Subject: folding crop-spraying drone, 6 litres

Hello,

We build farm equipment and sell it through rural dealers to smallholders and village co-operatives. Their plots are too small or steep for a tractor, and they still spray with a knapsack. We'd like you to design a four-rotor spraying drone with folding arms that carries 6 L (6 kg) of liquid. We expect to sell 240 a year. It is a middle-priced product: cost matters, but not ahead of reliability.

One person must carry it to the plot and open or fold it without tools. With its battery and an empty tank it may weigh 10.5 kg. Folded, it has to fit a cargo box 800 x 600 x 450 mm inside; open, it may take up 1.5 x 1.5 m. On the ground only its feet may come lower than 40 mm, because of stubble.

It should put a full tank on the crop within 5 minutes, in a strip at least 3 m wide from 1.5 m above the plants, and must not drip when spraying stops. One charge should give 7 minutes in the air, starting full. For gusts we want a greatest lift of at least 1.5 times the loaded weight. It must sense obstacles ahead and send the pilot a forward picture. It will live in dust and its own spray.

It must take our existing battery: 44.4 V, 8 Ah, 2.4 kg, 120 x 80 x 126 mm, with a catch notch 40 mm wide and 3 mm deep in each 80 mm end, 65 mm above the base. Nozzles must accept standard flat-fan tips with a 15 mm flange and 8 mm flats.

We are a machining and assembly shop. We have no equipment for cutting fibre laminate, and we can't pay for moulds with unscrewing cores.

Regards,
Product manager

**Design reasoning**

## What 15 kg in the air demands

I budget 9 kg dry with battery, so the craft takes off at 15 kg, or 147 N. Each rotor carries 37 N in a hover. I size the structure for 66 N per rotor, which gives 4 × 66 / 147 = 1.8 times the weight. I also allow a 2 g landing, 74 N at each corner of the skids.

The battery holds 355 Wh, of which I use 80 %, or 284 Wh. Seven minutes then allows 2.4 kW.

## Main choices

| Question | Chosen | Alternative | Why it loses |
|---|---|---|---|
| Rotor size | 536 mm | 400 mm | Hover power rises by 536/400, and flight time falls from 8.4 to 6.2 min |
| Tank | Under the battery, load 10 mm behind centre | In the tail, 200 mm behind | Each rear rotor carries 8 N more, and needs 1.34 N m in a hover against 1.2 rated |
| Fold | Sideways, upright pivots | Downward | The pod would reach 287 mm below an arm axis that is only 230 mm up |
| Arm lock | Captive screw with a taper | Plain cross pin | A pin needs play to go in, and that play stays in the arm |

The rotors stand on a 1050 mm diagonal, 742 mm from their neighbours, so 206 mm is left between the discs.

The hinges split the arms 281 mm from the centre. The front arms fold 150° along the flanks, and the rear arms lie outside them at 120°. Folded, the craft is about 680 × 490 mm.

## Rotor, motor and controller

I estimate 1.1 N m at 3,900 rpm in a hover, and 2 N m at 5,200 rpm for full lift. The bought outrunner is rated at 1.2 N m with a 2 N m peak. Hovering takes 4 × 1.1 × 408 = 1.8 kW at the shafts, or about 2.04 kW (46 A) from the battery.

At 170 rpm/V the motor gives 0.056 N m/A, so the peak needs 36 A per phase, exactly the controller's limit. The supply limit is 27 A, and the peak takes 2 × 545 / 44.4 = 24.5 A before losses, or about 28 A at the hover's 88 % efficiency. The controller therefore trims the peak slightly, and more on a low battery.

Two 698 bearings carry the 8 mm shaft. Their static rating, about 0.9 kN, is far above the 66 N of lift. A wave spring takes out their play.

A 34 g blade with its centre of mass about 116 mm out pulls 0.034 × 0.116 × 545² ≈ 1.2 kN. The root eye has 2 × 5.4 × 7.5 = 81 mm² beside its hole, so it averages 15 MPa. The notch at the hole, bending by lift and fatigue of damp nylon must still be worked out. A steel sleeve takes the pivot screw's clamping, and a curved spring washer sets the folding friction separately.

## Arms that open without slack

The outer root clamp ends 121 mm from the centre. There the 30 × 1.5 mm carbon tube carries 66 × 0.404 = 27 N m, which on 912 mm³ is 29 MPa. The 25 mm outer tube carries less.

At the split the moment is 66 × 0.244 = 16 N m. If the joint pivots on the top of its 29 mm end face, pin and lock screw share 16 / 0.0145 = 1.1 kN. That load sets the lock: a 15° taper in a bronze seat draws the faces together, and a 9 mm collar keeps side load off the M8 thread. Four turns withdraw it 5 mm and free the arm. It can't fall out.

Disc springs on the pivot pin keep a folded arm where it is put. One hinge design serves all four arms, turned over on two.

## Frame, battery and legs

Two 2 mm plates stand 38 mm apart, with the root clamps between them. Laminate would be lighter, but you can't cut it, so they are aluminium. Trusses join the plates at the nose, which carries radar and camera. I estimate its first mode at 197 Hz, against 173 Hz from the blades at full speed; this needs testing.

The battery stands in a bucket through the lower plate, under two latches that engage its notches.

The skids are 16 × 1.5 mm tube. A 74 N corner load acts about 82 mm from the bolt hole at the crossbar. Even with that hole in the most stressed fibre, 74 × 82 / 160 mm³ = 38 MPa, or three times that at its edge, against 240 MPa yield.

## Keeping liquid away from electronics

Liquid runs from the sump through a ball valve, pump and flow meter to fittings under the lower plate. Only unbroken hose crosses the electronics bay. In each arm lie a 6 mm hose, a supply pair and a signal lead, in loose coils that pay out when the arm folds. A braided sleeve guards them at the split.

The hose leaves under the pod's neck and plugs into the outside of the pod cover, so a leak there drips outside. The arm leads are soldered at the controller, and a pod is changed whole.

Pump, nozzle holders, motor stators and magnet rings, radar, camera, flight controller, arm fuses and connectors are bought.

## Making 240 a year

| Pieces | Material | Process | What it asks |
|---|---|---|---|
| Centre plates | 6061-T6 | Laser cut, anodised | Flat, edges broken |
| Clamps, hinges, pods, hubs | 6061-T6 | Milled | Slits open to a saw |
| Arm tubes | Carbon fibre | Bought ground and drilled | Clamped, keyed by screws |
| Skids, crossbars | 6061-T6 tube | Bent in T4, then aged; sawn | Holes drilled in jigs |
| Lock screw, pivot pin | Stainless 303 | Turned | Diameters true to one axis |
| Bushes, lock seat | Phosphor bronze | Turned | Pressed in |
| Blades, tees, pod covers, knobs | PA6-GF30 | Injection moulded | Draft, cored thick parts |
| Tank | HDPE | Rotation moulded | 2.5 mm wall, large radii |
| Filler cap | PP | Moulded | Thread cut on the lathe, so no unscrewing core |
| Canopy | ABS | Vacuum formed | 3° draft |
| Battery guide, antenna clamps, strainer | PA12 | Powder printed | No tool |

## Assembly and service

The lower plate comes first, with clamps, battery guide, distribution board and nose. Skids and arms follow. The arm hoses are connected and pressure-tested while the underside is open. Then come tank and crossbars, the upper plate, avionics and canopy, and last the propellers and battery.

With the canopy off, holes in the upper plate let a key reach the arm and skid screws. Shutting the ball valve lets the feed hose be pulled, and the tank then drains into a can.

## Check against the brief

- **6 L, 6 kg:** to be tested by filling; I estimate 6.8 L to the brim.
- **Tank in 5 min:** met on ratings. Four tips at 0.6 L/min and 3 bar empty it in 2.5 min; the pump gives 3.5 L/min.
- **3 m strip:** to be tested. Geometry gives 0.74 + 2 × 1.5 × tan 55° = 5.0 m, but downwash will narrow it.
- **No dripping:** to be tested. The valves open at 0.7 bar and the tank's head is about 0.01 bar, but the little liquid below each valve may still drip.
- **7 min:** 60 × 0.284 / 2.04 = 8.4 min at 15 kg, or about 7.9 at 15.3 kg with the 45 W pump; to be tested.
- **Lift 1.5 times weight:** 1.8 calculated before the controller's trim; to be tested, also on a low battery.
- **10.5 kg:** met at the 9.0 kg budget. Adding up the pieces gives about 9.3 kg, still inside.
- **Carried by one person:** not shown. The only handle is the battery's strap, which hangs the craft on the latches; the frame needs a grip.
- **Open size:** met, 742 + 536 = 1,278 mm square of 1,500.
- **Folded size:** met, about 680 × 490 × 375 mm including the battery leads, in 800 × 600 × 450.
- **Tool-free folding:** met, four knobs.
- **40 mm clearance:** met; the antenna tips are lowest, at 48 mm.
- **Obstacle sensing and picture:** both are fitted; the radar's range must be checked against the stopping distance from 5 m/s.
- **Battery:** fits the 121 × 81 mm bucket, but the latches need notches undercut by 15°, and 9 mm finger recesses above them. Please confirm these, the plug and 108 A bursts; otherwise latches, plug or motors must change.
- **Tips:** met, 15 mm flange in a 15.4 mm recess, 8 mm flats in an 8.2 mm slot.
- **Dust and spray:** to be tested. The bearings are sealed, and the boards are to be varnished after soldering, with their contacts masked.
- **Middle price:** not costed.

Still open: a hover at 15.3 kg needs about 1.12 N m, 93 % of the motor's rating. If it overheats with a full tank in hot weather, a larger motor is needed. Three risks need safeguards:

- **Losing one rotor loses the craft.** The flight controller fences it in: inside the plot's edges, which the pilot marks first, no higher than 20 m above a take-off from the foot of the slope, and no faster than 5 m/s. A fall from 20 m takes 2 s, and with 1 s to cut the motors the craft travels 3 × 5 = 15 m. Rotors that still run may throw it farther, so people keep 30 m away; that distance needs testing.
- **A shorted arm lead can burn.** The pack must pass 4 × 27 = 108 A to the four arms, so it can't guard one of them. Each arm therefore has a 40 A fuse, soldered to the distribution board beside its socket. The 27 A supply limit loads it to 27 / 40 = 68 %. Whether it breaks the pack's full short-circuit current, and before the lead burns, needs testing; so does its rating, as a false trip brings the craft down.
- **The battery plug is the only isolator**, and it lies between the rotors. The flight controller therefore keeps the motors dead until the pilot arms them by radio, and a switch on the transmitter works its motor stop, which cuts all four.

The model that follows has the motor stop and the arm fuses; the fence and the arming lock with its switch are settings, which have no shape in it. The drone can't be released for sale until fence, fuses and arming lock have been tried.

design.py (build123d, millimetres) builds the pieces and their assembly, and ends with product, the parts list, where each made piece names the folder of its shop programs. Its other words: bodies: what moves as one, the first standing still; joins: how the copies of a body hold; joints: a tree, each at 0 in the pose drawn; stops: copies that meet at the end of a range; springs: their two ends; cables: drawn only; order: each copy with the way it comes from, and how far; show: about six seconds of the product at work; bends: pressed aside as the other moves; carries: the load of its use; yearly: how many are made in a year; spec: the ratings, loads, sizes and flows of such a product; drives: what moves each axis; tools: tool points with their payload; balances: it walks, flies, swims or balances. Part 1 of 5:

FILE: design.py
"""Folding 6 L spraying quadcopter. The nose points to +y, the filler is at the tail."""

import functools
import math
from itertools import combinations

from build123d import *


PITCH = {3: 0.5, 4: 0.7, 5: 0.8, 6: 1.0, 8: 1.25}
CLEAR = {3: 3.4, 4: 4.5}
UP, DOWN = (0, 0, 1), (0, 0, -1)
STANDING = (Align.CENTER, Align.CENTER, Align.MIN)
HANGING = (Align.CENTER, Align.CENTER, Align.MAX)
LEAD_IN = 0.4
SLIT = 2
CORE_DRAFT = 0.6


def sin(a):
    return math.sin(math.radians(a))


def cos(a):
    return math.cos(math.radians(a))


def tan(a):
    return math.tan(math.radians(a))


def both(points):
    """The points and their mirror images across x = 0."""
    return [(s * p[0], *p[1:]) for p in points for s in (1, -1) if p[0] or s > 0]


def around(half):
    """A closed outline from its right half."""
    return [*half, *[(-x, y) for x, y in reversed(half) if x]]


def ring_of(radius, count, start=0):
    return [(radius * cos(start + 360 * k / count), radius * sin(start + 360 * k / count)) for k in range(count)]


def outline(points, plane=Plane.XY, radius=0):
    """A sketch through the points, its corners rounded."""
    with BuildSketch(plane) as sketch:
        with BuildLine():
            Polyline(*points, close=True)
        make_face()
        if radius:
            fillet(sketch.vertices(), radius)
    return sketch.sketch


def half_section(points):
    """(radius, z) points, to be revolved about z."""
    return outline(points, Plane.XZ)


def hole(at, along, d, depth, thread=0, **more):
    """One row of a hole table. thread: the tapped length; d is then the thread's size."""
    return dict(at=tuple(at), along=tuple(along), d=d, depth=depth, thread=thread, **more)


def bores(holes):
    """What the holes of a table take away."""
    solids = []
    for h in holes:
        plane = Plane(h["at"], z_dir=h["along"])
        core = h["d"] - h.get("pitch", PITCH.get(h["d"], 0)) if h["thread"] else h["d"]
        solids.append(Solid.make_cylinder(core / 2, h["depth"], plane))
        if h["thread"]:
            solids.append(Solid.make_cylinder(h["d"] / 2, h["thread"], plane))
    return solids


def threads_of(holes):
    return [{"male": False, "d": h["d"], "pitch": h.get("pitch") or PITCH[h["d"]], "from": h["at"],
             "to": tuple(Vector(h["at"]) + Vector(h["along"]) * h["thread"])} for h in holes if h["thread"]]


def faceted(points, radius):
    """The convex body round the points, grown by the radius: flat facets with rounded edges."""
    corners, facets = [Vector(p) for p in points], {}
    for a, b, c in combinations(corners, 3):
        normal = (b - a).cross(c - a)
        if normal.length < 1e-6:
            continue
        heights = [(p - a).dot(normal.normalized()) for p in corners]
        if min(heights) > -1e-6 or max(heights) < 1e-6:
            facets[tuple(k for k, h in enumerate(heights) if abs(h) < 1e-6)] = Plane(a, z_dir=normal)
    faces = []
    for members, plane in facets.items():
        middle = sum((corners[k] for k in members), Vector()) / len(members)
        rim = sorted((corners[k] for k in members), key=lambda p: math.atan2((p - middle).dot(plane.y_dir), (p - middle).dot(plane.x_dir)))
        faces.append(Face(Wire.make_polygon(rim)))
    return Solid(Shell(faces)).fix().offset_3d([], radius, kind=Kind.ARC)


def facing(point, way, across=None):
    """A place whose z points that way."""
    return Plane(point, x_dir=across, z_dir=way).location


# ---------------------------------------------------------------- layout
WHEELBASE = 1050
ROTOR_R = WHEELBASE / 2
ARM_Z = 230
ARMS = [(45, -1), (135, 1), (225, -1), (315, 1)]  # heading, and the side on which the craft's flank lies
INNER_D, OUTER_D, TUBE_WALL = 30, 25, 1.5
SOCKET_PLAY = 0.06  # on arm tubes ground to h9
SQUEEZE, FOAM_SQUEEZE = 0.18, 0.3  # of a flat seal's thickness
TUBE_START, HINGE_R = 78, 281

# ---------------------------------------------------------------- centre frame
PLATE, BAY = 2, 38
FLOOR_Z, CEILING_Z = ARM_Z - BAY / 2, ARM_Z + BAY / 2
LOWER_Z, DECK_Z = FLOOR_Z - PLATE, CEILING_Z + PLATE
LOWER_HALF = [(0, -143), (28, -149), (42, -163), (78, -156), (100, -126), (103, -70), (103, 70), (100, 135), (60, 190), (26, 220), (0, 220)]
UPPER_HALF = [(0, -141), (28, -147), (42, -158), (62, -154), (80, -146), (92, -122), (98, -84), (98, 126), (54, 190), (26, 212), (0, 212)]
PLATE_CORNER, WINDOW_CORNER = 8, 6
FLOOR_WELL, DECK_WELL, DECK_WELL_CUT = (126, 86), (138, 132), 29  # round the battery
PLUG_WINDOW, PLUG_WINDOWS = (40, 52), both([(35, -110)])
WAY, HOSE_WAY_Y = (20, 36), 60  # the windows that leads and hoses pass
DECK_WAYS, FLOOR_WAYS = both([(44, 140, 0)]), [*both([(86, 0, 0)]), (0, 174, 90), (0, HOSE_WAY_Y, 90), (0, -HOSE_WAY_Y, 90)]  # x, y, turn
TRIM_T, TRIM_LIP, TRIM_GRIP = 1, 3, 0.1  # the rubber channel on every edge that a lead or hose passes
TIE_W, TIE_T, TIE_HEAD, TIE_SLOT = 3.6, 1, (5, 4.6, 3.5), (2, 4.5)
LOOM_X, LOOM_TIE_Y, PAIR_TIE_AT, MAIN_TIE_AT = 81.5, 28, (27, -75), (-59, -75)
# the loop's width and its height above the deck, and where it stands
TIES = {"Loom tie": ((11, 6.6), both([(LOOM_X, LOOM_TIE_Y), (LOOM_X, -LOOM_TIE_Y)])), "Pair tie": ((7, 4.8), both([PAIR_TIE_AT])), "Main tie": ((10.2, 6.4), [MAIN_TIE_AT])}
PINCH_ACCESS, BRACKET_ACCESS, CLINCH_HOLE = 6.5, 8.5, 4.2
CLAMP_RS = (84, 116)
CLAMP_T, CLAMP_OD, CLAMP_W = 10, 37, 33
CLAMP_EAR, CLAMP_EAR_H, PINCH_Y, CLAMP_SCREW_Y = 25, 10, 21, 13
SPACERS = both([(52, -147)])
SPACER_AF = 5.5
TRUSS_ENDS, TRUSS_T, TRUSS_CHORD, TRUSS_BRACE, TRUSS_CORNER = ((91, 124), (34, 200)), 6, 3, 4, 2.1  # two trusses make a box of the plates' overhanging nose

# ---------------------------------------------------------------- arm hinge: x from the split, y toward the pivot
FORK_D, FORK_L, FORK_SEAT = 34, 45, 13
KNUCKLE_D, KNUCKLE_L, KNUCKLE_SEAT = 29, 57, 16
CABLE_WAY, CABLE_EDGE, BRAID_D = 19, 2, 12
PIVOT_X, PIVOT_Y, BARREL_R = 5, 21, 5
EAR_Z, GAP_Z, KNUCKLE_Z = 15, 10.2, 9
FORK_BOSS, EAR_SLOPE, KNUCKLE_BOSS = 12, 35, 21
FOLD = 150
STOP_SLOPE = 180 - FOLD  # of the heel between the ears, on which the folded knuckle lies flat
STOP_Y = PIVOT_Y - (BARREL_R - PIVOT_X * sin(STOP_SLOPE)) / cos(STOP_SLOPE)
DISCS, DISC_D, DISC_BORE, DISC_T, DISC_CONE = 3, 10, 5.2, 0.5, 0.1  # DIN 2093 A10, nested under the nut, which is set until they press with 800 N: 0.7 N m of friction
LUG_L, LUG_W, LUG_H, LUG_SCREW_H, LUG_SCREWS, LUG_FILLET, SLIT_L, HINGE_SAW_R = 17, 11, 6.8, 3.5, (4.5, 12.5), 2.1, 20, 20
FORK_SIDE_X, KNUCKLE_SIDE_X = -26, 32
TONGUE_IN, TONGUE_OUT, TONGUE_R, TONGUE_ROOT, ROOT_FILLET = 17.2, 27, 8, 14, 4.2
LOCK_X, LOCK_D, LOCK_TURNS = -7, 8, 4
LOCK_TIP_Y, LOCK_TIP_D, LOCK_NOSE_D, LOCK_TAPER = 11.9, 3, 4.6, 15  # a point that finds the seat, then the taper
LOCK_SEAT_Y, LOCK_SEAT_D, LOCK_SEAT_L = 16.3, 9, 6
LOCK_DRAW, LOCK_BITE = 0.4, 0.04  # the seat lies inboard of the taper, which so draws the end faces together and strains the joint by its bite
LOCK_RESERVE = round(LOCK_DRAW / tan(LOCK_TAPER), 1)  # so far the screw can go on, to take up play and wear
LOCK_COLLAR_D, LOCK_COLLAR_L, LOCK_COLLAR_PLAY = 9, 6, 0.04  # the collar takes the side load off the thread, and ends the unscrewing against it
LOCK_BUSH_D, LOCK_BUSH_FREE_D, LOCK_BUSH_RIM, LOCK_NUT_L, LOCK_COUNTERBORE, LOCK_RELIEF = 12, 11.8, (12.8, 1.5), 5, 13, (6.2, 2)
LOCK_SPRING_WIRE, LOCK_SPRING_D, LOCK_SPRING_FREE = 1.25, 15, 21  # 28 N when locked and 14 N when open, against shaking
PIN_D, PIN_PLAY, PIN_HEAD_H, PIN_L, PIN_THREAD, PIN_SLOT = 5, 0.04, 3, 35, 9.5, 1.5
BUSH_D, BUSH_L, BUSH_FLANGE_D, BUSH_FLANGE, PRESS = 7, 7, 9.5, 1, 0.03
EAR_FLANGE_D, EAR_FLANGE = 10.6, 0.7  # of the sleeve in the lower ear
KNOB_D, KNOB_H, KNOB_Y, KNOB_RIBS = 19, 12, 28.6, 12
KNOB_BORE, KNOB_HUB_D, KNOB_GRIP, KNOB_WEB, KNOB_DISH, LOCK_KNURL_D = 6.4, 10, 3.6, 2.8, 0.8, 6.48

# ---------------------------------------------------------------- pod: x outward from the rotor axis, z from the arm's axis
POD_R, POD_H, POD_UNDER, POD_EDGE, POD_BLEND, POD_WAY = 35, 15, 12, (3.5, 3), 25, 19
NOSE_X, NOSE_W, NOSE_CORNER, NOSE_BLEND, BROW = 42, 42, 5, 5.5, 10
NECK_END, NECK_START, NECK_W, NECK_CORNER, POD_SOCKET = -87, -50, 32, 11.6, 36
RAIL_Y, RAIL_Z, RAIL_TAPER = 19.5, 5, (-66, -56)
NECK_SCREWS, NECK_SCREW_Y, NECK_SPOT = (-79, -70), 16.2, 6
FIN_XS, FIN_GAP, FIN_ROOT = (-84.3, -74.5, -64.7, -60.7, -56.7, -52.7), 2, (5, 14.4)
TOP_FINS, TOP_FIN_Z = [*[(x, 10) for x in NECK_SCREWS], *[(x, 7) for x in (-48, -44, -40, -36)]], 10.5  # inner ends of the grooves over the screws and the blend
POD_KEY_X = -62
POD_SLIT, SAW_R, SAW_Y, SAW_X = 1.5, 16, 27.5, -66
VENT_ANGLES, VENT_W, VENT_R, VENT_H = range(47, 111, 7), 2, 33.2, 6
ROOM_R, LEDGE_Z, RELIEF_D, RELIEF_Z, SHAFT_POCKET, SHAFT_POCKET_Z = 30, 9, 6.5, 12, 12, 11.5
COVER_SCREWS, COVER_BOSS_R, BOSS_FILLET = ring_of(28, 4, 45), 3.5, 3.2
ESC_SCREWS, ESC_T, ESC_PAD, ESC_PLAY = ring_of(14, 2, 90), 1.6, 0.5, 0.7
PHASE_SPOTS, PHASE_WAY = [(23 * cos(a), 23 * sin(a)) for a in (-20, 0, 20)], 7
PHASE_SEAL_L, PHASE_SEAL_HEAD, PHASE_SEAL_GRIP = 5.5, (7.8, 1.2), 0.25  # a grommet round each phase, whose head stands above the wet deck
BULLET_D, BULLET_SOCKET_D, BULLET_L, BULLET_SLEEVE_D = 3.5, 4.5, 7, 5  # 3.5 mm bullet connectors
ESC_SUPPLY_PADS, ESC_SIGNAL_PAD, ESC_LAMP_PLUG, ESC_LEAD_HOLE, PAD_LEAD_HOLE = [(-23.5, 3.6), (-23.5, -3.6)], (-24, -10.4), (11, 22), 2.6, 4
GROMMET_X, GROMMET_T, SUPPLY_WAY, SIGNAL_WAY, HOSE_WAY = -30.5, 3, (3.6, 2.5), 6.5, -5.5
HOSE_SLOT, HOSE_SLOT_W, HOSE_LEAVES_X, HOSE_BEND = (-49, -42), 8, -57, 18.5  # the hose leaves the neck before the grommet; the slot also drains the arm
SUPPLY_D, SIGNAL_D, ARM_HOSE_D, MAIN_HOSE_D, PUSH_IN = 3.4, 2.2, 6, 8, 10
LENS_W, LENS_H, LENS_Z, LENS_CORNER, LENS_DEPTH, LENS_WALL, LENS_PROUD = 30, 10, -2.5, 2.1, 7, 1.5, 0.8
LAMP_T, LAMP_PAD_T, LAMP_WAY = 1, 1, 8
COVER_R, COVER_T, DISH_R, DISH_H, SPIGOT_D, SPIGOT_L = 32, 2, (19, 23), 8, 12, 11
INLET_DROP, INLET_X, INLET_BOSS_D, COVER_HUB_H = 13.2, -16, 14, 20.5  # the hose's socket under the dish, from the cover's gasket and the rotor axis
CARTRIDGE_D, CARTRIDGE_PITCH, CARTRIDGE_THREAD, CARTRIDGE_L, CARTRIDGE_PROUD = 10, 1, 5.5, 10, 3  # M10 x 1, and a nose that seals in the plain bore
COVER_BORE, COVER_CORE = 5, (5, 8, 2.5, 240)  # the core's radii, its floor and its arc
BARB_D, BARB_L, COVER_GASKET_T = 13.6, 3, 1

# ---------------------------------------------------------------- motor, z from the arm's axis
MOTOR_D, BAND_Z, RIM_Z, MOTOR_TOP = 65, 16, 32, 38
BEARING_ID, BEARING_OD, BEARING_W, BEARING_SPLIT, BALL_D = 8, 19, 6, 11.5, 2.8  # 698 bearing
BASE_D, BASE_FOOT_D, BASE_TOP, LIP, LIP_D = 34, 38, 33, 1, 16
STACK_Z, STACK_TOP, STATOR_D, SLOTS, MAGNETS = 19, 30, 58, 24, 28
RING_ID, MAGNET_ID, GLUE_GAP = 62.4, 58.8, 0.04
BASE_SCREWS = ring_of(13.5, 4, 45)
BELL_T, BELL_BOSS_D, BELL_BOSS_Z, BELL_SPIGOT_Z, BELL_ID, BELL_EDGE = 2, 27, 34, 30.5, 59.5, 1.2
COLLAR_D, SHAFT_TOP = 10.5, 50
UPPER_BEARING_Z = BASE_TOP - LIP - BEARING_W
PILOT_D, PILOT_L, PILOT_SINK, PILOT_PLAY = 22, 1, 1.2, 0.04  # the base's spigot centres the motor on the pod
PRELOAD_GAP, PRELOAD_BORE, SHAFT_SHORT = 2, 15, 0.3  # a wave spring takes up the bearings' play, and the screw clamps only their inner rings
LOWER_BEARING_Z = POD_H - PILOT_SINK + PRELOAD_GAP
SHAFT_FOOT = LOWER_BEARING_Z + SHAFT_SHORT
KEY_D, KEY_L, KEY_Z, KEY_PROUD = 2, 6, 22, 1.3  # the dowel that clocks the stator

# ---------------------------------------------------------------- propeller
HINGE_OFFSET, HUB_W, HUB_FOOT, HUB_PLATE, HUB_SINK, HUB_SCREW_Y, SET_SCREW_H = 21, 17, 5.5, 4.5, 2.5, 9, 8
ROOT_R, ROOT_T, ROOT_L, SLEEVE_D, SLEEVE_BORE = 8.5, 7.5, 10, 6, 4.1
WASHER_D, WASHER_T = 16, 0.5
WAVE_GAP, WAVE_FREE, WAVE_T, WAVE_BORE = 0.7, 1.4, 0.3, 6.4  # a bowed washer, which presses with 24 to 43 N in any gap from 0.9 to 0.5
HUB_H = HUB_FOOT + WAVE_GAP + ROOT_T + 2 * WASHER_T
BLADE_Z = MOTOR_TOP + HUB_H - WASHER_T - ROOT_T / 2
TOE_IN = 2  # folded blades lean together until their necks meet the hub's block
BLOCK_Y = HINGE_OFFSET - (ROOT_R + HUB_W / 2 * sin(TOE_IN)) / cos(TOE_IN)
HUB_TURNS = (0.5, 3.3, 3.2, 2.4)
# distance from the pivot, leading edge, trailing edge, pitch angle, thickness
BLADE_ROWS = [(ROOT_L + 2, ROOT_R, -ROOT_R, 0, ROOT_T), (17, 9.2, -9.8, 5, 6.6), (23, 11.8, -14.4, 12, 5), (32, 16.5, -24, 17, 4.6), (44, 19.5, -30.5, 19, 4.3), (62, 19.5, -29.5, 19, 4.1),
              (92, 18, -27, 18, 3.7), (124, 16, -24.5, 16, 3.2), (157, 14, -21.5, 14, 2.8), (190, 12, -18.5, 12.5, 2.4), (216, 10, -16, 11.5, 2.1),
              (231, 8, -14.5, 11, 1.9), (240, 2, -13.5, 11, 1.7), (247, -7, -13, 11, 1.4)]
BLADE_EDGE, CONING = 0.9, 1.5
NECK_CORE_X, NECK_CORE_Y, NECK_CORE_W, NECK_CORE_Z = (5.8, 20), 3.2, 2.6, 0.8  # two slots from below leave the neck three ribs

# ---------------------------------------------------------------- nozzle: z from the valve's axis, x toward its cap
STEM_D, STEM_BEND, STEM_LEAN, STEM_GRIP = 20, 3, 6, 15
VALVE_D, VALVE_TOP, INLET_D, OUTLET_D, FOOT_D, FOOT_Z, FOOT_END = 15, 10, 4.5, 8, 18, -18, -28
BAYONET_Z, BAYONET_PIN, BAYONET_R, BAYONET_TURN = -23, 3.5, 11, 90
BOSS_D, BOSS_PITCH, SEAT_X, CHAMBER_X, CHAMBER_D, SEAT_D, PORT_D, PORT_RISE = 20, 1.5, 18, 8, 15, 7, 3, 5.5
CAP_MOUTH, DIAPHRAGM_D, DIAPHRAGM_T, DIAPHRAGM_STUD, STUD_HOLE = 1, 18, 1, (2.9, 3), 2.5
VALVE_CAP_D, VALVE_CAP_X, VALVE_CAP_END, VALVE_CAP_WALL = 26.5, 10, 31, 2
PLUNGER_D, PLUNGER_T, PLUNGER_NOSE, PLUNGER_STEM, VALVE_LIFT, VALVE_VENT = 14.6, 2.7, (10, 1.2), 5.6, 1, 1.2
SPRING_D, SPRING_WIRE = 7.5, 0.6
NOZZLE_CAP_D, NOZZLE_STEP_Z, NOZZLE_NOSE_D, NOZZLE_END_Z, WING_Z = 26, -33, 19, -42.5, -45
TIP_FLANGE_D, TIP_FLANGE_T, TIP_D, TIP_L, TIP_FLATS, TIP_FLATS_L = 15, 2, 12, 13, 8, 8  # standard flanged spray tip
SEAL_T, SCREEN_D, SCREEN_T = 1.5, 13, 0.8
CLIP_W, CLIP_T, CLIP_Z, CLIP_EAR = 8, 0.8, 18, 20
BAND_W, BAND_T, BAND_DROP = 7, 0.6, 4.2

# ---------------------------------------------------------------- landing gear
GEAR_D, GEAR_WALL, TRACK, SPLAY, RAKE, GEAR_BEND = 16, 1.5, 366, 27.5, 19.5, 38
BAR_Y, BAR_Z, LEG_TOP, BAR_SHORT = 170, 128, 199, 13
LEG = Vector(-sin(SPLAY) * cos(RAKE), -sin(RAKE), cos(SPLAY) * cos(RAKE))  # up the front right leg
BAR_X = TRACK / 2 - (BAR_Z - GEAR_D / 2) * tan(SPLAY)
LEG_LEAN = math.degrees(math.acos(LEG.Z))
BRACKET_W, BRACKET_SOCKET, BRACKET_HEEL, BRACKET_H, BRACKET_SCREWS, BRACKET_BOLT = 22, 26, -26, 15, (-20, -7), 14
LEG_PLAY = 0.2  # takes a drawn tube of any size within 0.1, and is filled with retaining compound
TEE_D, TEE_GAP, TEE_LEG, TEE_BAR, TEE_PAD_D, TEE_PAD_H, TEE_LEG_BOLT, TEE_BAR_BOLT = 22, 0.3, (-16, 19), 36, 8, 11.5, 6, 27
BAR_CLIP_D, BAR_CLIP_L, TAIL_T, TAIL_GAP, TAIL_L, TAIL_SCREW, TAIL_FILLET = 21, 28, 2.5, 1.5, 28, 22, 3.2
GRIP_DROP, GRIP_TURN, GRIP_RISE = 16, 30, 5.8  # the feed hose's clamp on the rear left bracket
LEG_TIE_Z, METER_LEAD_D = 160, 3  # the flow meter's lead is tied to the rear right leg
METER_X, METER_Z, METER_D, METER_PORT = 9.5, 88, 22, 24
PUMP_CLIPS, PUMP_Z, PUMP_D, PUMP_PLATE, PUMP_FEET = (-24, 24), 74, 46, 2, [(x, z) for x in (-32, 8) for z in (-17, 17)]

# ---------------------------------------------------------------- tank: corners of its facets before they are rounded
TANK_WALL, TANK_EDGE, SPINE_EDGE = 2.5, 14, 9
BOWL = both([(92, 58, 176), (92, -58, 176), (48, 122, 176), (48, -122, 176), (112, 78, 156), (112, -78, 156), (70, 130, 156), (70, -130, 156),
             (112, 78, 124), (112, -78, 124), (70, 130, 124), (70, -130, 124), (24, 100, 104), (52, -124, 98), (22, -124, 82), (20, -30, 76), (20, -70, 76)])
BOSS_X, BOSS_SIZE, SADDLE_T = 56, (18, 9), 1.5  # spin-welded bosses with blind M4 inserts, which leave the wall unpierced
LEDGE_UNDER = BAR_Z + GEAR_D / 2 + SADDLE_T + BOSS_SIZE[1]
SPINE = both([(56, 150, 181), (56, -160, 181), (74, 180, 162), (74, -200, 165), (74, 180, LEDGE_UNDER + SPINE_EDGE), (74, -180, LEDGE_UNDER + SPINE_EDGE)])
NECK_Y, NECK_D, NECK_SHOULDER, NECK_TOP, NECK_RISE, NECK_FOOT = -200, 86, 234.5, 253, 16, 161
FILLER_D, MOUTH_D = 79, 62
RIB_PITCH, RIB_TURNS, RIB_H, RIB_CREST, RIB_FLANK, RIB_START = 5, 1.5, 2, 1, 30, 2  # the filler's bottle thread
RIB_PLAY, GROOVE_ROOT, GROOVE_LAG, CAP_RELIEF = 0.4, 1.2, 0.3, 6
SUMP_Y, SUMP_Z, SUMP_EDGE, SUMP_MOUTH = 56, 68, 6, 10  # the outlet, in the front end of a trough under the keel
SUMP = both([(10, -50, 69), (10, SUMP_Y - SUMP_EDGE, 58), (12, -50, 80), (12, SUMP_Y - SUMP_EDGE, 92)])
BREATHER, BREATHER_STEM, BREATHER_HOLE, BREATHER_FLANGE = (48, 104, 190), 7, 10, 1.5  # in the roof, above the liquid
CAP_D, CAP_H, CAP_TOP, CAP_DIMPLE, GASKET_T = 87, 18, 2.5, (16, 0.5), 3
CAP_LUGS, CAP_LUG_ARC, CAP_LUG_H = 8, 30, 1.2
STRAINER_D, STRAINER_H, STRAINER_RIM = 60, 50, 66
SUMP_BOSS, SUMP_PORT, SUMP_PORT_PITCH, SUMP_VALVE_L = (20, 9), 12, 1.5, 40

# ---------------------------------------------------------------- canopy
CANOPY_WALL, CANOPY_RIM, CANOPY_DRAFT, CANOPY_EDGE = 1.6, 203, 3, 4
CANOPY_HALF = [(0, -187, 0), (103, -159, 14), (114, -132, 24), (107, 0, 900), (116, 146, 14), (69, 200, 60), (26, 238, 20)]  # x, y, corner radius
HORN, NOTCH_R = 10, 48
ROOF_Z, ROOF_R, ROOF_FLAT, ROOF_SLOPE, ROOF_BLEND = 286, 640, 63, 24, 40
DOME_EDGE, DOME = 25, both([(0, 150, 292), (0, 70, 274), (52, 150, 250), (40, 70, 246), (14, 212, 240), (30, 120, 232)])
RIDGE_X, RIDGE_EDGE = 58, 4.5
RIDGE = both([(0.5, -155, 277), (0.5, -84, 277), (11, -172, 253), (9, -78, 261)])
BUMP_Y, BUMP_Z, BUMP_TILT, BUMP_SIZE, BUMP_FLARE, BUMP_H = -104, 283, 6.5, (23, 38), 45, 16
WELL_X, WELL_FRONT, WELL_CORNER_Y, WELL_REAR = 71, 58, -47, -68
ARM_NOTCH_W, ARM_NOTCH_TOP, ARM_NOTCH_R = 37, 248, 14
REAR_POSTS = both([((CLAMP_RS[1] + CLAMP_SCREW_Y) * cos(45), -(CLAMP_RS[1] - CLAMP_SCREW_Y) * cos(45))])
FRONT_POSTS, REAR_POST_H, FRONT_POST_H, DIMPLE_R = both([(88, 112)]), 14, 10, 4
DIMPLE_H, DIMPLE_FLARE, DIMPLE_SPOT = 12, 40, 6

# ---------------------------------------------------------------- battery and avionics
PACK_W, PACK_L, PACK_Z, PACK_CAP_Z, PACK_TOP, PACK_CORNER = 120, 80, 197, 287, 323, 5
BUMPER, FINGER_DEPTH, FINGER_Z = 19, 9, 278
CATCH_Z, CATCH_H, PACK_FOAM = 262, 8, (10, 50, 4)  # two strips of foam press the pack against its latches
GUIDE_WALL, GUIDE_FLOOR, GUIDE_PLAY, GUIDE_TOP, GUIDE_LEDGE, GUIDE_BOSS_R = 1.6, 2, 0.5, 270, 14, 4
SIDE_SCREWS, SILL_SCREWS = both([(24, 48), (24, -48)]), both([(67, 24), (67, -24)])
GUIDE_WINDOWS = [(0, ARM_Z + 12, 84, 30), (-24, 203, 42, 10), (24, 203, 42, 10)]  # x, z, width, height; they let air past the pack
LEDGE_TOP = PACK_Z - PACK_FOAM[2] * (1 - FOAM_SQUEEZE)
MANIFOLD_AT, MANIFOLD_LUGS, MANIFOLD_LUG_D, MANIFOLD_LUG_Z = (-38, -92, 201.5), both([(11, 11)]), 6.5, -4  # under the lower plate, outside the electronics bay
LATCH_W, LATCH_T, LATCH_ROOT, LATCH_TOP, TAB_Z, TAB_T = 38, (4.5, 3.5), 220, 292, 276, 2.5  # thickness at the root and at the barb
BARB, UNDERCUT, NOTCH_DEPTH = 2.4, 15, 3  # the catch is undercut, so a pull on the pack draws the latch shut
PLUG_AT, PLUG_TILT, PLUG_W, PLUG_T, PLUG_L, SOCKET_L = (-31, -48.5, 295), 35, 20, 12, 25, 18
SOCKET_LUGS, SOCKET_LUG_D, SOCKET_LUG_T, SOCKET_INSERT_L, HOLDER_T = both([(14.5, -13)]), 8, 3, 5, 5
PDB_Y, PDB_W, PDB_L, PDB_T, PDB_POST = -111, 88, 58, 1.6, 8
PDB_HOLES = both([(24, 24), (24, -24)])
XT60_SPOTS, XT30_SPOTS, MAIN_PADS = [(37, -11), (-37, -11), (-37, 11), (37, 11)], [(-22, -12), (22, -12)], [(-17, 8), (14, 10)]
XT60, XT30 = (8.2, 15.8, 8), (10.2, 5.2, 6)
ARM_FUSE, FUSE_SPOTS = (3.1, 10.1, 3.1), [(math.copysign(30, x), y) for x, y in XT60_SPOTS]  # each beside its arm's socket
XT60_PITCH, XT60_PIN, XT30_PITCH, XT30_PIN = 7.2, 4.5, 5, 1.8  # Amass XT60 and XT30
XT60_PLUS = [math.copysign(XT60_PITCH / 2, x) for x, _ in XT60_SPOTS]  # each socket's plus pin, for the red lead: ahead on the right, astern on the left
CONTROLLER_Y, CONTROLLER_SIZE, FOAM_T = 114, (48, 72, 18), 3
GNSS_YS, GNSS_D, GNSS_H, GNSS_PAD = (178, -108), 44, 12, (22, 36)
MODULE_AT, MODULE_SIZE, RECEIVER_AT, RECEIVER_SIZE = (22, 132), (34, 52, 14), (-24, 132), (36, 48, 13)
NOSE_SHEET, NOSE_BEND, NOSE_Y, NOSE_DROP, NOSE_WIDTH = 1.5, 2, 210, 82, 50  # on the trusses its first mode lies above the blades' 173 Hz
NOSE_CHEEK, NOSE_TAB, NOSE_TAB_X, NOSE_SHOULDER = 36, 5, 39, 5.5  # the cheeks' depth, where the tabs start and end, and the web's drop
CHEEK_BACK = [(10, NOSE_DROP), (18, 42), (NOSE_CHEEK, 18)]  # depth and drop of the cheeks' edge, which clears the tank
TRUSS_SCREWS, CHEEK_SCREWS = both([TRUSS_ENDS[1]]), both([(TRUSS_ENDS[1][0], 179)])
RADAR_DROP, RADAR_SCREWS, CAMERA_DROP, CAMERA_SCREWS = 34, (-16, 16), 70, (-7, 7)
ANTENNA_R, ANTENNA_CLAMP_L, ANTENNA_CLAMP_D, ANTENNA_DROP, ANTENNA_LUG_T = 202, 16, 35, 24, 3
WHIP_X, WHIP_L, WHIP_D, SMA_D = 27, 158, (13, 5), 6.35  # SMA bulkhead, 1/4-36


# ================================================================ canopy
def canopy_plan(inset, z):
    with BuildSketch(Plane.XY.offset(z)) as plan:
        add(outline(around([(x, y) for x, y, r in CANOPY_HALF])))
        for x, y, r in CANOPY_HALF[1:]:
            fillet([v for v in plan.vertices() if math.dist((abs(v.X), v.Y), (x, y)) < 1e-6], r)
        with Locations((0, NECK_Y)):
            Circle(NOTCH_R, mode=Mode.SUBTRACT)
        fillet([v for v in plan.vertices() if abs(math.hypot(v.X, v.Y - NECK_Y) - NOTCH_R) < 1e-3], HORN)
        offset(amount=-inset)
    return plan.sketch


def roof_section(inset):
    top, reach = ROOF_Z - inset, 130
    knee = ROOF_FLAT - inset * tan(ROOF_SLOPE / 2)
    with BuildSketch(Plane.XZ) as section:
        add(outline(around([(reach, 150), (reach, top - (reach - knee) * tan(ROOF_SLOPE)), (knee, top)])))
        fillet([v for v in section.vertices() if abs(v.Y - top) < 1e-6], ROOF_BLEND - inset)
    return section.sketch


def post_seats():
    return [(x, y, DECK_Z + h) for posts, h in ((REAR_POSTS, REAR_POST_H), (FRONT_POSTS, FRONT_POST_H)) for x, y in posts]


@functools.cache
def canopy_body(inset=0, below=0):
    """The canopy as a solid; with its wall as the inset, the form that the sheet is drawn over."""
    crown, top = Axis((0, 0, ROOF_Z - ROOF_R), (1, 0, 0)), 325
    with BuildPart() as walls:
        loft([canopy_plan(inset + 0.2 + (z - CANOPY_RIM) * tan(CANOPY_DRAFT), z) for z in (CANOPY_RIM - below, top)], ruled=True)
    with BuildPart() as body:
        revolve(roof_section(inset).rotate(crown, -35), crown, 70)
        add(walls.part, mode=Mode.INTERSECT)
        fillet([e for e in body.edges() if e.bounding_box().min.Z > CANOPY_RIM + 5 and abs((e % 0.5).Z) < 0.9
                and walls.part.shell().distance_to(e @ 0.5) < 1e-3], CANOPY_EDGE - inset)
        # nose dome, and the two ridges on the tail
        add(faceted(DOME, DOME_EDGE - inset) & walls.part)
        add([faceted([(x + s * RIDGE_X, y, z) for x, y, z in RIDGE], RIDGE_EDGE - inset) & walls.part for s in (1, -1)])
        # the oval bump over the tail's satellite antenna
        with BuildPart(mode=Mode.PRIVATE) as bump:
            for drop in (BUMP_H, inset):
                grow = drop * tan(BUMP_FLARE) - inset / cos(BUMP_FLARE)
                with BuildSketch(Plane(Pos(0, BUMP_Y, BUMP_Z) * Rot(BUMP_TILT, 0, 0) * Pos(0, 0, -drop))):
                    Ellipse(BUMP_SIZE[0] + grow, BUMP_SIZE[1] + grow)
            loft(ruled=True)
        add(bump.part & walls.part)
        # dimples for the screws
        with Locations(*[(x, y, z + CANOPY_WALL - inset) for x, y, z in post_seats()]):
            seat = DIMPLE_R + inset * tan(45 - DIMPLE_FLARE / 2)
            Cone(seat, seat + DIMPLE_H * tan(DIMPLE_FLARE), DIMPLE_H, align=STANDING, mode=Mode.SUBTRACT)
        if not inset:
            fillet([e for e in body.edges(Select.LAST) if all(abs(e.center().Z - z - CANOPY_WALL) > 0.01 for x, y, z in post_seats()) and e.geom_type != GeomType.LINE], CANOPY_WALL)
    return body.part


def well_opening():
    with BuildSketch() as well:
        with BuildLine():
            Polyline((WELL_X, WELL_CORNER_Y), (WELL_X, WELL_FRONT), (-WELL_X, WELL_FRONT), (-WELL_X, WELL_CORNER_Y))
            ThreePointArc((-WELL_X, WELL_CORNER_Y), (0, WELL_REAR), (WELL_X, WELL_CORNER_Y))
        make_face()
        fillet(well.vertices(), WINDOW_CORNER)
    return well.sketch


def arm_notch():
    """Seen along an arm."""
    with BuildSketch() as notch:
        with Locations((0, ARM_NOTCH_TOP)):
            RectangleRounded(ARM_NOTCH_W, 80, ARM_NOTCH_R, align=(Align.CENTER, Align.MAX))
    return notch.sketch


CANOPY = Rot(0, 0, 45)


def make_canopy():
    """Its x and y run along the arms."""
    with BuildPart() as shell:
        add(canopy_body())
        add(canopy_body(CANOPY_WALL, 2), mode=Mode.SUBTRACT)
        extrude(well_opening(), 400, mode=Mode.SUBTRACT)
        add(bores([hole((x, y, z - 1), UP, CLEAR[3], 4) for x, y, z in post_seats()]), mode=Mode.SUBTRACT)
    with BuildPart() as canopy:
        add(shell.part.moved(CANOPY.inverse()))
        for plane in (Plane.YZ, Plane.XZ):
            extrude(plane * arm_notch(), 250, both=True, mode=Mode.SUBTRACT)
    return canopy.part


# ================================================================ tank
TANK_HOLES = [hole(BREATHER, DOWN, BREATHER_HOLE, 5), hole((0, SUMP_Y, SUMP_Z), (0, -1, 0), SUMP_MOUTH, 5), hole((0, NECK_Y, NECK_TOP), DOWN, MOUTH_D, 5)]
BOSS_SPOTS = both([(BOSS_X, BAR_Y), (BOSS_X, -BAR_Y)])
GASKET_SET, CAP_INSIDE = GASKET_T * (1 - FOAM_SQUEEZE), CAP_H - CAP_TOP
FILLER_CAP = Pos(0, NECK_Y, NECK_TOP + GASKET_SET - CAP_INSIDE)


@functools.cache
def tank_body(inset=0):
    """The tank as a solid; with its wall as the inset, the room that the liquid fills."""
    with BuildPart() as neck:
        shoulder = NECK_SHOULDER - inset * tan(22.5)
        with Locations((0, NECK_Y, 100)):
            Cylinder(NECK_D / 2 - inset, shoulder - 100, align=STANDING)
        foot = Plane((0, NECK_Y, NECK_FOOT), z_dir=(0, sin(NECK_RISE), cos(NECK_RISE))).offset(inset)
        split(bisect_by=foot, keep=Keep.TOP)
        fillet(neck.faces().filter_by(GeomType.PLANE).sort_by(Axis.Z)[0].edges(), 7 - inset)
        r, top = FILLER_D / 2 - inset, NECK_TOP - inset
        revolve(half_section([(0, shoulder), (NECK_D / 2 - inset, shoulder), (r, shoulder + (NECK_D - FILLER_D) / 2), (r, top - 1), (r - 1, top), (0, top)]).moved(Pos(0, NECK_Y)),
                Axis((0, NECK_Y, 0), UP))
    with BuildPart() as body:
        add(faceted(BOWL, TANK_EDGE - inset))
        add(faceted(SPINE, SPINE_EDGE - inset))
        add(neck.part)
        if inset:
            fillet([e for e in body.edges() if e.center().Z > 176 and e.bounding_box().max.Z < 195 and e.bounding_box().size.X > 1
                    and abs(math.hypot((e @ 0.5).X, (e @ 0.5).Y - NECK_Y) - NECK_D / 2 + inset) < 0.01], inset)
        add(faceted(SUMP, SUMP_EDGE - inset))
    return body.part


def thread_rib(foot, crest_width, turns, z):
    """A rib or a groove of the bottle thread, standing on that radius; it starts at that height above the cap's rim."""
    sunk = 0.3
    narrow, wide = crest_width / 2, crest_width / 2 + (RIB_H + sunk) * tan(RIB_FLANK)
    section = half_section([(foot - sunk, -wide), (foot + RIB_H, -narrow), (foot + RIB_H, narrow), (foot - sunk, wide)])
    with BuildPart() as rib:
        with BuildLine():
            Helix(RIB_PITCH, RIB_PITCH * turns, foot)
        sweep(section.face(), is_frenet=True)
    return rib.part.moved(Pos(0, 0, z))


def cap_bore(neck):
    """The radii of a cap's bore and of its thread's root."""
    return neck / 2 + RIB_PLAY, neck / 2 + RIB_PLAY + RIB_H


def cap_thread(neck):
    """What the lathe takes out of a cap: the relief, in which the gasket sits, and the groove turn by turn."""
    bore, root = cap_bore(neck)
    relief = Solid.make_cylinder(root + 0.1, CAP_RELIEF, Plane.XY.offset(CAP_INSIDE - CAP_RELIEF))
    return [relief, *[thread_rib(bore, GROOVE_ROOT, 1, RIB_START + GROOVE_LAG + n * RIB_PITCH) for n in (-1, 0, 1)]]


def threaded_tank():
    with BuildPart() as body:
        add(tank_body())
        add(thread_rib(FILLER_D / 2, RIB_CREST, RIB_TURNS, RIB_START).moved(FILLER_CAP))
    return body.part


def make_tank():
    with BuildPart() as tank:
        add(threaded_tank())
        add(tank_body(TANK_WALL), mode=Mode.SUBTRACT)
        add(bores(TANK_HOLES), mode=Mode.SUBTRACT)
    return tank.part


def ribs(radius, z0, z1, width, count, proud):
    """Drafted grip ribs round a cap; z0 is at the parting."""
    rib = Solid.make_cone(width / 2, width / 2 - abs(z1 - z0) * tan(1.5), abs(z1 - z0), Plane((radius + proud - width / 2, 0, z0), z_dir=(0, 0, z1 - z0)))
    return [rib.rotate(Axis.Z, 360 * k / count) for k in range(count)]


def filler_cap_blank():
    """As moulded; z = 0 is the rim."""
    r, (bore, root), (dimple, sunk) = CAP_D / 2, cap_bore(FILLER_D), CAP_DIMPLE
    with BuildPart() as cap:
        revolve(half_section([(bore + CAP_INSIDE * tan(CORE_DRAFT), 0), (r + 2.4, 0), (r + 2.4, 2), (r + 0.4, 2), (r, CAP_H - 1), (r - 1, CAP_H), (dimple / 2, CAP_H), (dimple / 4, CAP_H - sunk),
                              (0, CAP_H - sunk), (0, CAP_INSIDE), (bore, CAP_INSIDE)]), Axis.Z)
        # broad lugs for the hand
        with BuildSketch(Plane.XY.offset(2)) as lug:
            Circle(r + 0.4 + CAP_LUG_H)
            Circle(r - 2, mode=Mode.SUBTRACT)
            add(outline([(0, 0), (CAP_D, -CAP_D * tan(CAP_LUG_ARC / 2)), (CAP_D, CAP_D * tan(CAP_LUG_ARC / 2))]), mode=Mode.INTERSECT)
        with PolarLocations(0, CAP_LUGS, 7):
            add(extrude(lug.sketch, CAP_H - 3, taper=1.5, mode=Mode.PRIVATE))
    return cap.part


def make_filler_cap():
    with BuildPart() as cap:
        add(filler_cap_blank())
        for cut in cap_thread(FILLER_D):  # cut, not moulded on an unscrewing core
            add(cut, mode=Mode.SUBTRACT)
    return cap.part


# ================================================================ pod
def pod_plan(inset=0, z=0):
    with BuildSketch(Plane.XY.offset(z)) as plan:
        Circle(POD_R)
        Rectangle(NOSE_X, NOSE_W, align=(Align.MIN, Align.CENTER))
        Rectangle(-NECK_END + 10, NECK_W, align=(Align.MAX, Align.CENTER))
        fillet([v for v in plan.vertices() if abs(v.X - NOSE_X) < 1e-6], NOSE_CORNER)
        fillet([v for v in plan.vertices() if abs(math.hypot(v.X, v.Y) - POD_R) < 1e-3 and v.X > 0], NOSE_BLEND)
        fillet([v for v in plan.vertices() if abs(math.hypot(v.X, v.Y) - POD_R) < 1e-3 and v.X < 0], POD_BLEND)
        if inset:
            offset(amount=-inset, kind=Kind.INTERSECTION)
    return plan.sketch


def pod_room(inset=0):
    boss = COVER_BOSS_R + inset
    with BuildSketch() as room:
        Circle(ROOM_R - inset)
        with Locations(*COVER_SCREWS):
            Circle(boss, mode=Mode.SUBTRACT)
        fillet([v for v in room.vertices() if min(math.dist((v.X, v.Y), c) for c in COVER_SCREWS) < boss + 0.01], BOSS_FILLET - inset)
    return room.sketch


def neck_section():
    with BuildSketch() as section:
        with BuildLine():
            Polyline((0, POD_H), (FIN_ROOT[0], POD_H))
            ThreePointArc((FIN_ROOT[0], POD_H), (NECK_CORNER, NECK_CORNER), (NECK_W / 2, RAIL_Z))
            Polyline((NECK_W / 2, RAIL_Z), (NECK_W / 2, 0))
            mirror(about=Plane.XZ)
            mirror(about=Plane.YZ)
        make_face()
    return section.sketch


def fin_root():
    """What the fin grooves leave of the neck's section, on one side."""
    flat, side = FIN_ROOT
    return [(flat, POD_H), (side, POD_H + flat - side), (side, side - POD_H - flat), (flat, -POD_H)]


def lens_window(play=0, plane=Plane.XY):
    with BuildSketch(plane) as window:
        RectangleRounded(LENS_W - 2 * play, LENS_H - 2 * play, max(LENS_CORNER - play, 0.6))
    return window.sketch


POD_KEY = hole((POD_KEY_X, 0, -POD_H), UP, 3, 7, 5)
POD_RELIEFS = [*BASE_SCREWS, *ESC_SUPPLY_PADS, ESC_SIGNAL_PAD]  # for screw heads and soldered leads; elsewhere the deck bears on the heat pad
POD_TOP_HOLES = [*[hole((x, y, POD_H), DOWN, CLEAR[3], 5) for x, y in BASE_SCREWS], hole((0, 0, POD_H), DOWN, SHAFT_POCKET, POD_H - SHAFT_POCKET_Z),
                 hole((0, 0, POD_H), DOWN, PILOT_D, PILOT_SINK),
                 *[hole((x, y, POD_H), DOWN, PHASE_WAY, 7) for x, y in PHASE_SPOTS], *[hole((x, y, POD_H), DOWN, 3, 7, 6.5) for x, y in ESC_SCREWS]]
POD_COVER_HOLES = [hole((x, y, -POD_UNDER), UP, 3, 9, 7.5) for x, y in COVER_SCREWS]
NECK_SPOTS = [(x, s * NECK_SCREW_Y) for x in NECK_SCREWS for s in (1, -1)]


def make_pod():
    with BuildPart() as pod:
        top, under = POD_EDGE
        extrude(pod_plan(0, under - POD_UNDER), POD_H + POD_UNDER - top - under, dir=UP)
        loft([pod_plan(0, POD_H - top), pod_plan(top, POD_H)], ruled=True)
        loft([pod_plan(0, under - POD_UNDER), pod_plan(under, -POD_UNDER)], ruled=True)
        split(bisect_by=Plane.YZ.offset(NECK_START), keep=Keep.TOP)
        # brow over the lamp
        extrude(outline([(NOSE_X + 1, POD_H - BROW - 1), (NOSE_X + 1, POD_H + 1), (NOSE_X - BROW - 1, POD_H + 1)], Plane.XZ), POD_R, both=True, mode=Mode.SUBTRACT)
        # neck, with a rail on each side for the clamp screws
        extrude(Plane.YZ.offset(NECK_END) * neck_section(), NECK_START - NECK_END, dir=(1, 0, 0))
        rail = [(NECK_END, RAIL_Y), (RAIL_TAPER[0], RAIL_Y), (RAIL_TAPER[1], NECK_W / 2)]
        extrude(outline([*rail, *[(x, -y) for x, y in reversed(rail)]]), RAIL_Z, both=True)
        for x in FIN_XS:
            for s in (1, -1):
                groove = [(s * y, z) for y, z in [*fin_root(), (RAIL_Y + 1, -POD_H), (RAIL_Y + 1, POD_H)]]
                extrude(outline(groove, Plane.YZ.offset(x)), FIN_GAP / 2, both=True, mode=Mode.SUBTRACT)
        with BuildSketch(Plane.XY.offset(TOP_FIN_Z)):
            for x, y in TOP_FINS:
                for s in (1, -1):
                    SlotArc(Edge.make_line((x, s * y), (x, s * POD_R)), FIN_GAP)
        extrude(amount=POD_H, mode=Mode.SUBTRACT)
        with BuildSketch():
            for s in (1, -1):
                SlotArc(Edge.make_line((NECK_END - SAW_R, s * SAW_Y), (SAW_X, s * SAW_Y)), 2 * SAW_R)
        extrude(amount=POD_SLIT / 2, both=True, mode=Mode.SUBTRACT)
        # room for the speed controller
        extrude(pod_room().moved(Pos(0, 0, -POD_UNDER)), POD_UNDER + LEDGE_Z, dir=UP, mode=Mode.SUBTRACT)
        with Locations(*POD_RELIEFS):
            Cylinder(RELIEF_D / 2, RELIEF_Z, align=STANDING, mode=Mode.SUBTRACT)
        # cooling slots under the rim
        with BuildSketch(Plane.XY.offset(-POD_UNDER)):
            for a in VENT_ANGLES:
                for s in (1, -1):
                    SlotArc(Edge.make_line((VENT_R * cos(a), s * VENT_R * sin(a)), ((POD_R + 4) * cos(a), s * (POD_R + 4) * sin(a))), VENT_W)
        extrude(amount=VENT_H, dir=UP, mode=Mode.SUBTRACT)
        with BuildSketch(Plane.XY.offset(HOSE_WAY)):
            SlotArc(Edge.make_line(*[(x, 0) for x in HOSE_SLOT]), HOSE_SLOT_W)
        extrude(amount=-POD_H, mode=Mode.SUBTRACT)
        extrude(lens_window(0, Plane.YZ.offset(NOSE_X).shift_origin((NOSE_X, 0, LENS_Z))), -LENS_DEPTH, mode=Mode.SUBTRACT)
        add(bores([hole((NECK_END, 0, 0), (1, 0, 0), OUTER_D + SOCKET_PLAY, POD_SOCKET), hole((NECK_END, 0, 0), (1, 0, 0), POD_WAY, -NECK_END - 25),
                   hole((NOSE_X, 0, LENS_Z), (-1, 0, 0), LAMP_WAY, 15), POD_KEY, *POD_TOP_HOLES, *POD_COVER_HOLES,
                   *[hole((x, y, RAIL_Z), UP, NECK_SPOT, POD_H) for x, y in NECK_SPOTS], *[hole((x, y, 0), UP, CLEAR[3], RAIL_Z) for x, y in NECK_SPOTS],
                   *[hole((x, y, 0), DOWN, 3, 10, 7) for x, y in NECK_SPOTS]]), mode=Mode.SUBTRACT)
    return pod.part


# ================================================================ blades
def blade_plane(row):
    distance, lead, trail, angle, thickness = row
    return Plane((distance, 0, (distance - BLADE_ROWS[0][0]) * tan(CONING)), x_dir=(0, cos(angle), sin(angle)), z_dir=(1, 0, 0))

def aerofoil(row):
    """A flat-bottomed section with blunt edges; toward the root it fills out to the neck's rectangle."""
    distance, lead, trail, angle, thickness = row
    nose, chord = lead / cos(angle), (lead - trail) / cos(angle)
    grown = min((distance - BLADE_ROWS[0][0]) / 20, 1)
    belly, edge = 0.5 - 0.3 * grown, BLADE_EDGE + (ROOT_T - BLADE_EDGE) * (1 - grown) ** 2
    fullness = [(0, 0), (0.04, 0.45), (0.14, 0.85), (0.32, 1), (0.6, 0.75), (0.85, 0.32), (1, 0)]
    sides = [[(nose - chord * u, s * edge / 2 + share * f * (thickness - edge)) for u, f in fullness] for s, share in ((1, 1 - belly), (-1, -belly))]
    spots = [math.sqrt(u) for u, f in fullness]
    back, face = (Edge.make_spline([Vector(p) for p in side], parameters=spots) for side in sides)
    return blade_plane(row) * Wire([back, Edge.make_line(sides[0][-1], sides[1][-1]), face, Edge.make_line(sides[1][0], sides[0][0])])


@functools.cache
def make_ccw_blade():
    """Turns anticlockwise seen from above; x runs from the pivot to the tip."""
    with BuildPart() as blade:
        add(Solid.make_loft([aerofoil(row) for row in BLADE_ROWS]))
        with BuildSketch():
            Circle(ROOT_R)
            Rectangle(BLADE_ROWS[0][0], 2 * ROOT_R, align=(Align.MIN, Align.CENTER))
            Circle(SLEEVE_D / 2 + 0.1, mode=Mode.SUBTRACT)
        extrude(amount=ROOT_T / 2, both=True)
        with BuildSketch(Plane.XY.offset(NECK_CORE_Z - ROOT_T)):
            for y in (NECK_CORE_Y, -NECK_CORE_Y):
                SlotArc(Edge.make_line(*[(x, y) for x in NECK_CORE_X]), NECK_CORE_W)
        extrude(amount=ROOT_T, taper=1, mode=Mode.SUBTRACT)
    return blade.part


def make_cw_blade():
    with BuildPart() as blade:
        add(mirror(make_ccw_blade(), Plane.XZ, mode=Mode.PRIVATE))
    return blade.part


# ================================================================ landing gear
def on_leg(z):
    """The point of the front right leg's axis at that height."""
    return Vector(BAR_X, BAR_Y, BAR_Z) + LEG * ((z - BAR_Z) / LEG.Z)


def skid_corners():
    front = [on_leg(LEG_TOP), on_leg(GEAR_D / 2)]
    return [*front, *[Vector(p.X, -p.Y, p.Z) for p in reversed(front)]]


TEE_NORMAL = Vector(1, 0, 0).cross(LEG).normalized() * -1
BRACKET_OUT = Vector(-LEG.X, -LEG.Y, 0).normalized()
BRACKET_SIDE = Vector(UP).cross(BRACKET_OUT)


def skid_holes():
    front = [(on_leg(BAR_Z) + LEG * TEE_LEG_BOLT, TEE_NORMAL, CLEAR[3]), (on_leg(LEG_TOP) - LEG * BRACKET_BOLT, BRACKET_SIDE, CLEAR[4])]
    ends = [(Vector(p.X, s * p.Y, p.Z), Vector(n.X, s * n.Y, n.Z), d) for s in (1, -1) for p, n, d in front]
    return [hole(p + n * GEAR_D / 2, -n, d, GEAR_D + 2) for p, n, d in ends]


def make_skid():
    with BuildPart() as skid:
        with BuildLine() as path:
            FilletPolyline(*skid_corners(), radius=GEAR_BEND)
        with BuildSketch(Plane(on_leg(LEG_TOP), z_dir=LEG)):
            Circle(GEAR_D / 2)
            Circle(GEAR_D / 2 - GEAR_WALL, mode=Mode.SUBTRACT)
        sweep(path=path.wire())
        add(bores(skid_holes()), mode=Mode.SUBTRACT)
    return skid.part


def make_crossbar():
    with BuildPart() as bar:
        with BuildSketch(Plane.YZ):
            Circle(GEAR_D / 2)
            Circle(GEAR_D / 2 - GEAR_WALL, mode=Mode.SUBTRACT)
        extrude(amount=BAR_X - BAR_SHORT, both=True)
        add(bores(CROSSBAR_HOLES), mode=Mode.SUBTRACT)
    return bar.part


CROSSBAR_HOLES = [*[hole(Vector(s * (BAR_X - TEE_BAR_BOLT), 0, 0) + TEE_NORMAL * GEAR_D / 2, -TEE_NORMAL, CLEAR[3], GEAR_D + 2) for s in (1, -1)],
                  *[hole((s * BOSS_X, 0, GEAR_D / 2), DOWN, CLEAR[4], GEAR_D + 2) for s in (1, -1)]]
TEE_ANGLE = math.degrees(math.acos(LEG.X))


def tee_runs(hand):
    """The two sleeves of a tee half, which lies in z = 0: direction, start, end."""
    return [(Vector(cos(TEE_ANGLE), hand * sin(TEE_ANGLE), 0), *TEE_LEG), (Vector(-1, 0, 0), 0, TEE_BAR)]


def tee_bores(hand):
    (leg, start, end), (bar, _, reach) = tee_runs(hand)
    return [Solid.make_cylinder(GEAR_D / 2, end - start, Plane(leg * start, z_dir=leg, x_dir=DOWN)),
            Solid.make_cylinder(GEAR_D / 2, reach - BAR_SHORT + 1, Plane(bar * (BAR_SHORT - 1), z_dir=bar, x_dir=DOWN)),
            Solid.make_cylinder(GEAR_D / 2 - 0.8, BAR_SHORT, Plane((0, 0, 0), z_dir=bar, x_dir=DOWN))]


def tee_bolts(hand):
    return [run[0] * spot for run, spot in zip(tee_runs(hand), (TEE_LEG_BOLT, TEE_BAR_BOLT))]


def tee_half(hand):
    with BuildPart() as tee:
        for (way, start, end), r in zip(tee_runs(hand), (TEE_D / 2, TEE_D / 2 - 0.4)):
            plane = Plane((0, 0, 0), x_dir=way, z_dir=way.cross(Vector(DOWN)))
            revolve(outline([(start, 0), (start, r - 1), (start + 1, r), (end - 1, r), (end, r - 1), (end, 0)], plane), Axis((0, 0, 0), way))
        with Locations(*tee_bolts(hand)):
            Cone(TEE_PAD_D / 2 + 0.5, TEE_PAD_D / 2, TEE_PAD_H, align=STANDING)
        split(bisect_by=Plane.XY.offset(TEE_GAP), keep=Keep.TOP)
        add(tee_bores(hand), mode=Mode.SUBTRACT)
        add(bores([hole(p, UP, CLEAR[3], TEE_PAD_H) for p in tee_bolts(hand)]), mode=Mode.SUBTRACT)
    return tee.part


def make_left_tee():
    return tee_half(1)


def make_right_tee():
    return tee_half(-1)


# The leg bracket's origin is the top of the leg; x leans outward with it.
BRACKET_DOWN = Vector(sin(LEG_LEAN), 0, -cos(LEG_LEAN))
BRACKET_TOP = LOWER_Z - LEG_TOP
BRACKET_HOLES = [*[hole((x - BRACKET_TOP * tan(LEG_LEAN), 0, BRACKET_TOP), DOWN, 4, 13, 11.5) for x in BRACKET_SCREWS],
                 hole(BRACKET_DOWN * BRACKET_BOLT + Vector(0, BRACKET_W / 2, 0), (0, -1, 0), CLEAR[4], BRACKET_W + 2)]


def make_leg_bracket():
    across, mouth, heel = Vector(cos(LEG_LEAN), 0, sin(LEG_LEAN)) * BRACKET_W / 2, BRACKET_DOWN * BRACKET_SOCKET, BRACKET_HEEL - BRACKET_TOP * tan(LEG_LEAN)
    at_height = lambda p, z: (p.X - (z - p.Z) * tan(LEG_LEAN), z)
    under = BRACKET_TOP - BRACKET_H
    side = [(heel, BRACKET_TOP), at_height(across, BRACKET_TOP), *[(p.X, p.Z) for p in (mouth + across, mouth - across)], at_height(-across, under), (heel, under)]
    with BuildPart() as bracket:
        with BuildSketch(Plane.XZ) as profile:
            add(outline(side))
            fillet(profile.vertices().sort_by_distance(side[4])[0], 6)
        extrude(amount=BRACKET_W / 2, both=True)
        chamfer([e for f in bracket.faces().filter_by(Axis.Y) for e in f.edges()], 2)
        add(bores([*BRACKET_HOLES, hole(mouth, -BRACKET_DOWN, GEAR_D + LEG_PLAY, BRACKET_SOCKET)]), mode=Mode.SUBTRACT)
        with Locations(facing(mouth, -BRACKET_DOWN)):
            Cone((GEAR_D + LEG_PLAY) / 2 + LEAD_IN, (GEAR_D + LEG_PLAY) / 2, LEAD_IN, align=STANDING, mode=Mode.SUBTRACT)
    return bracket.part


def bar_clip_section():
    """The slit is sawn afterwards."""
    with BuildSketch() as section:
        Circle(BAR_CLIP_D / 2)
        Rectangle(2 * TAIL_T + TAIL_GAP, TAIL_L, align=(Align.CENTER, Align.MAX))
        fillet([v for v in section.vertices() if -BAR_CLIP_D / 2 - 1 < v.Y < -1], TAIL_FILLET)
        Circle((GEAR_D - PRESS) / 2, mode=Mode.SUBTRACT)
    return section.sketch


TAIL_FACE = TAIL_T + TAIL_GAP / 2
BAR_CLIP_HOLES = [hole((0, -TAIL_FACE, -TAIL_SCREW), (0, 1, 0), CLEAR[4], 2 * TAIL_FACE + 2)]


def make_bar_clip():
    with BuildPart() as clip:
        extrude(Plane.YZ * bar_clip_section(), BAR_CLIP_L / 2, both=True)
        Box(BAR_CLIP_L, TAIL_GAP, TAIL_L, align=HANGING, mode=Mode.SUBTRACT)
        add(bores(BAR_CLIP_HOLES), mode=Mode.SUBTRACT)
    return clip.part


# ================================================================ centre frame
def on_arm(heading, r, s=0):
    return (r * cos(heading) - s * sin(heading), r * sin(heading) + s * cos(heading))


CLAMP_SPOTS = [on_arm(a, r, s * CLAMP_SCREW_Y) for a, flank in ARMS for r in CLAMP_RS for s in (1, -1)]
CORNERS = [(1, 1), (-1, 1), (-1, -1), (1, -1)]
BRACKET_SPOTS = [(sx * p.X, sy * p.Y) for sx, sy in CORNERS for p in (on_leg(LOWER_Z) + BRACKET_OUT * x for x in BRACKET_SCREWS)]
PDB_SPOTS = [(x, PDB_Y + y) for x, y in PDB_HOLES]
PINCH_SPOTS = [on_arm(a, r, -flank * PINCH_Y) for a, flank in ARMS for r in CLAMP_RS]
TRUSS_L = math.dist(*TRUSS_ENDS)
TRUSS_SPOTS = both([TRUSS_ENDS[0], tuple((a + b) / 2 for a, b in zip(*TRUSS_ENDS))])  # besides those at the nose
FITTING_SPOTS = [(s * (MANIFOLD_AT[0] + x), s * (MANIFOLD_AT[1] + y)) for s in (1, -1) for x, y in MANIFOLD_LUGS]
GUIDE_SCREWS = [*SIDE_SCREWS, *SILL_SCREWS]
FRAME_SPOTS = [*CLAMP_SPOTS, *SPACERS, *TRUSS_SPOTS]
LOWER_HOLES = {CLEAR[3]: [*FRAME_SPOTS, *TRUSS_SCREWS, *CHEEK_SCREWS, *GUIDE_SCREWS, *PDB_SPOTS], CLEAR[4]: BRACKET_SPOTS, CLINCH_HOLE: FITTING_SPOTS}
UPPER_HOLES = {CLEAR[3]: [*FRAME_SPOTS, *TRUSS_SCREWS, *FRONT_POSTS], PINCH_ACCESS: PINCH_SPOTS, BRACKET_ACCESS: BRACKET_SPOTS}  # a key reaches the arms' and skids' screws through the deck


def window(size, corner=WINDOW_CORNER):
    with BuildSketch() as opening:
        RectangleRounded(*size, corner)
    return opening.sketch
